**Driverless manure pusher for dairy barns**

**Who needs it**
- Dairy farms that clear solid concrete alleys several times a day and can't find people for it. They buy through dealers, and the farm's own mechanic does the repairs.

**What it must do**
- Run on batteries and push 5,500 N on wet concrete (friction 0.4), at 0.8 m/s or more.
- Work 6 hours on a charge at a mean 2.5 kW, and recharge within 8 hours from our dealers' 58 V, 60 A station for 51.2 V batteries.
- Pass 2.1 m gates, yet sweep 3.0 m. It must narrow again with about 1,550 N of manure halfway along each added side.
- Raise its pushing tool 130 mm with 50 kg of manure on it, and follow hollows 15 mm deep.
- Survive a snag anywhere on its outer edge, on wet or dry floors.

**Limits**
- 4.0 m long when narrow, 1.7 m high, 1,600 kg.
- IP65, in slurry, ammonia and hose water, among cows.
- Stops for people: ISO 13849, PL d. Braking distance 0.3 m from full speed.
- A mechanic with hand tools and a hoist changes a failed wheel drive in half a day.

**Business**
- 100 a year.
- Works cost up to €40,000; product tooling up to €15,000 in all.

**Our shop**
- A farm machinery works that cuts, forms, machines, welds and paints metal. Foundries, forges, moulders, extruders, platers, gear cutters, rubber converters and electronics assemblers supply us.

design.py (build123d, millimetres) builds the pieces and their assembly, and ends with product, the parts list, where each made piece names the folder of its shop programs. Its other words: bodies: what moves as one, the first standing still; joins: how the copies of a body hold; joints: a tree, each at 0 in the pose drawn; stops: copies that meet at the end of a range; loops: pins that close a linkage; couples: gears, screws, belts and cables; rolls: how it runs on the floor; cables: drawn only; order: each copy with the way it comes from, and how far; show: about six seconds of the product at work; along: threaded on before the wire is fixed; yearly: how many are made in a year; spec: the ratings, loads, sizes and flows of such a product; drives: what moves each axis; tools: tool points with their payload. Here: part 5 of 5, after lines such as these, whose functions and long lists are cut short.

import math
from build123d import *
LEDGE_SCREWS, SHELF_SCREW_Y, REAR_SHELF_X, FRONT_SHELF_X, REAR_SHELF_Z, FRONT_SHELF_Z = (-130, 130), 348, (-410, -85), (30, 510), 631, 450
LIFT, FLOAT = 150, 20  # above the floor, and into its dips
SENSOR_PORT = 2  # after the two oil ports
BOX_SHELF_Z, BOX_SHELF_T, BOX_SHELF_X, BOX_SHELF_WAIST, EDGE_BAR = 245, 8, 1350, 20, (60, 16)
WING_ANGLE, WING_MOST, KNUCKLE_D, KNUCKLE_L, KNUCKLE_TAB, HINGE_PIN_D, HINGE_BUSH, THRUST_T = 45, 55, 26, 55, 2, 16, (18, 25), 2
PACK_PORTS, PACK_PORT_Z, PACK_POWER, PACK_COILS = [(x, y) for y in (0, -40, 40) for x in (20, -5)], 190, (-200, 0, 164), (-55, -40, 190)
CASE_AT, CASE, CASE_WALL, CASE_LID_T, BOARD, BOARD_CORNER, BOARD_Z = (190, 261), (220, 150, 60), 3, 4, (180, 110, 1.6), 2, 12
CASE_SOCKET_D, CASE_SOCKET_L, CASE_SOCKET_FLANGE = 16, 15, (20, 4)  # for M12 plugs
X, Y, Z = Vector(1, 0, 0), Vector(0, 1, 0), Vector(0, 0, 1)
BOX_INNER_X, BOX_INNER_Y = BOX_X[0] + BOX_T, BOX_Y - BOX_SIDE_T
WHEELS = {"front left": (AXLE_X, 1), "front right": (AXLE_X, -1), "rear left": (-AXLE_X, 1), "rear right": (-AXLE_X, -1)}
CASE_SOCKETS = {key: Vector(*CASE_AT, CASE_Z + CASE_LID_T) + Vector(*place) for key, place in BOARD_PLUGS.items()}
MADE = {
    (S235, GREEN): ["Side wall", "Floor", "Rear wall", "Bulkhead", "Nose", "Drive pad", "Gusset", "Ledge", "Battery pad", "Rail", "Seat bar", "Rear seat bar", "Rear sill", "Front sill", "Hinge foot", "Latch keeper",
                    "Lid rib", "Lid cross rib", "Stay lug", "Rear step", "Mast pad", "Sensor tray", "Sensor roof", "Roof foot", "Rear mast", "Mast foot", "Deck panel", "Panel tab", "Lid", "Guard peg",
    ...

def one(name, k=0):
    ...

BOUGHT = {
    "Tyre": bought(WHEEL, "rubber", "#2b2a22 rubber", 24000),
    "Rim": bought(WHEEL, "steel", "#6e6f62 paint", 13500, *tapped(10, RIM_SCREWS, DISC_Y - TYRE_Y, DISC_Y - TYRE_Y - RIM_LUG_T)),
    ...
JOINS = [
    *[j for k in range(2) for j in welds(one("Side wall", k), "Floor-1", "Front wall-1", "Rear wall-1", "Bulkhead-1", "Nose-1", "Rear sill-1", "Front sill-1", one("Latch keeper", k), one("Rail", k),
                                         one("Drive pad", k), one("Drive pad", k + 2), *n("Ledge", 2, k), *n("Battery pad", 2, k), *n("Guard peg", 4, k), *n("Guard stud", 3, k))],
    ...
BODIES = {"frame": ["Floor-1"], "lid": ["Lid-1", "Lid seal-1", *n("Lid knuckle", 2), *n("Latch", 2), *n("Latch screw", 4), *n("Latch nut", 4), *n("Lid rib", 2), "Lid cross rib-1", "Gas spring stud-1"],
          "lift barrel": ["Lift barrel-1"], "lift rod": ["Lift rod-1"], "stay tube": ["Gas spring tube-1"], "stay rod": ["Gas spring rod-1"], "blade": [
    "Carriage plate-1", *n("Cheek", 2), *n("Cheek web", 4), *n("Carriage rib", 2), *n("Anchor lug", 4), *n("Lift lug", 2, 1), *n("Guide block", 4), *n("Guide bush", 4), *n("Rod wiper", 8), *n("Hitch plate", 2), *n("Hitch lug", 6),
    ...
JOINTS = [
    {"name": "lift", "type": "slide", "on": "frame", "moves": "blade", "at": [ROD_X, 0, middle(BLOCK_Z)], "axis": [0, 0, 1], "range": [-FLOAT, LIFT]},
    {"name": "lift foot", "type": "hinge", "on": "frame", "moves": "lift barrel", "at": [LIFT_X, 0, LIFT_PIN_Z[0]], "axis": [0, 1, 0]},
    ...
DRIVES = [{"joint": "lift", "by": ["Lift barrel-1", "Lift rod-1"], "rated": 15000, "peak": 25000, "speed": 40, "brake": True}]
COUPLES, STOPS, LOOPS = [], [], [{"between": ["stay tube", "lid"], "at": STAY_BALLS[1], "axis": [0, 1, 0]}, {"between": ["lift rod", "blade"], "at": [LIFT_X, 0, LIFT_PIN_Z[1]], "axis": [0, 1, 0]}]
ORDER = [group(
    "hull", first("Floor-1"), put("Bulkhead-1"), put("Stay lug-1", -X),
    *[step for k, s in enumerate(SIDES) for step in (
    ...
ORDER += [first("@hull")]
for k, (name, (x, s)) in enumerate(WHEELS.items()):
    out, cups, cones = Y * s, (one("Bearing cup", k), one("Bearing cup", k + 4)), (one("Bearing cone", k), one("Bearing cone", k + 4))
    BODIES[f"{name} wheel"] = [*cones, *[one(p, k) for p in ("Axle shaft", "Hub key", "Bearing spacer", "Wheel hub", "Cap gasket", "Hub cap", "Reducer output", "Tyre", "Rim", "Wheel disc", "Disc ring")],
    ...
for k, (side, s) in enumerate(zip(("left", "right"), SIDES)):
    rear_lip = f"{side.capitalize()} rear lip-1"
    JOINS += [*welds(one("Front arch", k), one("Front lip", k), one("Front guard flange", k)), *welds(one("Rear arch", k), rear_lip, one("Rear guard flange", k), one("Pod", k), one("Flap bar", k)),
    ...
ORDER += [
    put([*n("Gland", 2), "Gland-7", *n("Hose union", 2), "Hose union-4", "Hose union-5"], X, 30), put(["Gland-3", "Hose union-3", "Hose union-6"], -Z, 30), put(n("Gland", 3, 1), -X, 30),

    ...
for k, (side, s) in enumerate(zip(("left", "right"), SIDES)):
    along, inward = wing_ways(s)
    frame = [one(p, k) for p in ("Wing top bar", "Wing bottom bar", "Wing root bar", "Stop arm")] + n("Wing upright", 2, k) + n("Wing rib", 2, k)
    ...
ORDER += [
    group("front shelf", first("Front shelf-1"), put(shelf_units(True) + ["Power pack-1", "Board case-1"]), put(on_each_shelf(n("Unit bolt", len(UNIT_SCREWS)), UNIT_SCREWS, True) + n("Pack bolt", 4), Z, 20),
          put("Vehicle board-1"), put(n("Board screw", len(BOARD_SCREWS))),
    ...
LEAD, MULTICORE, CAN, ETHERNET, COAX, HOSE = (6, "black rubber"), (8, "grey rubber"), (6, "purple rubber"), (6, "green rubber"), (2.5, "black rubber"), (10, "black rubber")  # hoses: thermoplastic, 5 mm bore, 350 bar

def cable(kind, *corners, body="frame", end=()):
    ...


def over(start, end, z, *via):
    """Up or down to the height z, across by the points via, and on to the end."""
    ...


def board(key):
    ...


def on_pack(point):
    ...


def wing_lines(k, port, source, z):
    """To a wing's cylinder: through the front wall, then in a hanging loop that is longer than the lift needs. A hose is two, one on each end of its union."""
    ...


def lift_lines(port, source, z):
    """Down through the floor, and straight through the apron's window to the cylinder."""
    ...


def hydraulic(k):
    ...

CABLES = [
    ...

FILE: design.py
    *[cable(LEAD, p - Z * CASE_SOCKET_L, (p.X, p.Y, FRONT_SHELF_Z + BOARD_Z + BOARD[2] + 8)) for p in CASE_SOCKETS.values()],  # the sockets' pigtails, without their slack

    cable(MULTICORE, *over(on_pack(PACK_COILS), board("valves"), 702)),
    *[line for k in range(2) for port in range(2) for line in wing_lines(k, port, hydraulic(2 + 2 * k + port), 748 - 30 * port)],
    *wing_lines(0, SENSOR_PORT, board("left sensor"), 632),
    *wing_lines(1, SENSOR_PORT, board("right sensor"), 622),
    *[line for port in range(2) for line in lift_lines(port, hydraulic(port), 748 - 30 * port)],
    *lift_lines(SENSOR_PORT, board("lift sensor"), 615),
]

product = {
    "name": "Manure pushing robot",
    "yearly": 100,
    "pieces": {**{name: {"folder": name.lower().replace(" ", "_"), "material": material, "finish": finish} for (material, finish), names in MADE.items() for name in names}, **BOUGHT},
    "bodies": BODIES, "joins": JOINS, "joints": JOINTS, "stops": STOPS, "loops": LOOPS, "couples": COUPLES, "drives": DRIVES,
    "rolls": {"along": [1, 0, 0], "wheels": [[f"{name} wheel", one("Tyre", k)] for k, name in enumerate(WHEELS)]},
    "tools": [{"on": "Box shell-1", "at": [BOX_INNER_X, 0, BOX_SHELF_Z], "payload_kg": 50}],  # manure that rides on the raised blade
    "cables": CABLES, "order": ORDER,
    "show": [{"move": {"roll": 900}, "seconds": 2}, {"move": {"lift": LIFT}, "seconds": 1}, {"move": {"left wing": -WING_ANGLE, "right wing": -WING_ANGLE}, "seconds": 1.2},
             {"move": {"roll": 0}, "seconds": 1.5}, {"move": {"left wing": 0, "right wing": 0, "lift": 0}, "seconds": 1.2}],
    "spec": {
        "grams": 1400000,  # an estimate
        "volts": 51.2, "watts": 2500, "run_hours": 6, "ip": 65,  # mean power while pushing
        "loads": [{"on": "Box shell-1", "newtons": 5500, "way": [-1, 0, 0], "at": [BOX_INNER_X, 0, 150]},  # all that the tyres push on wet concrete
                  *[{"joint": f"{side} wing", "newton_metres": 700} for side in ("left", "right")]],
    },
}
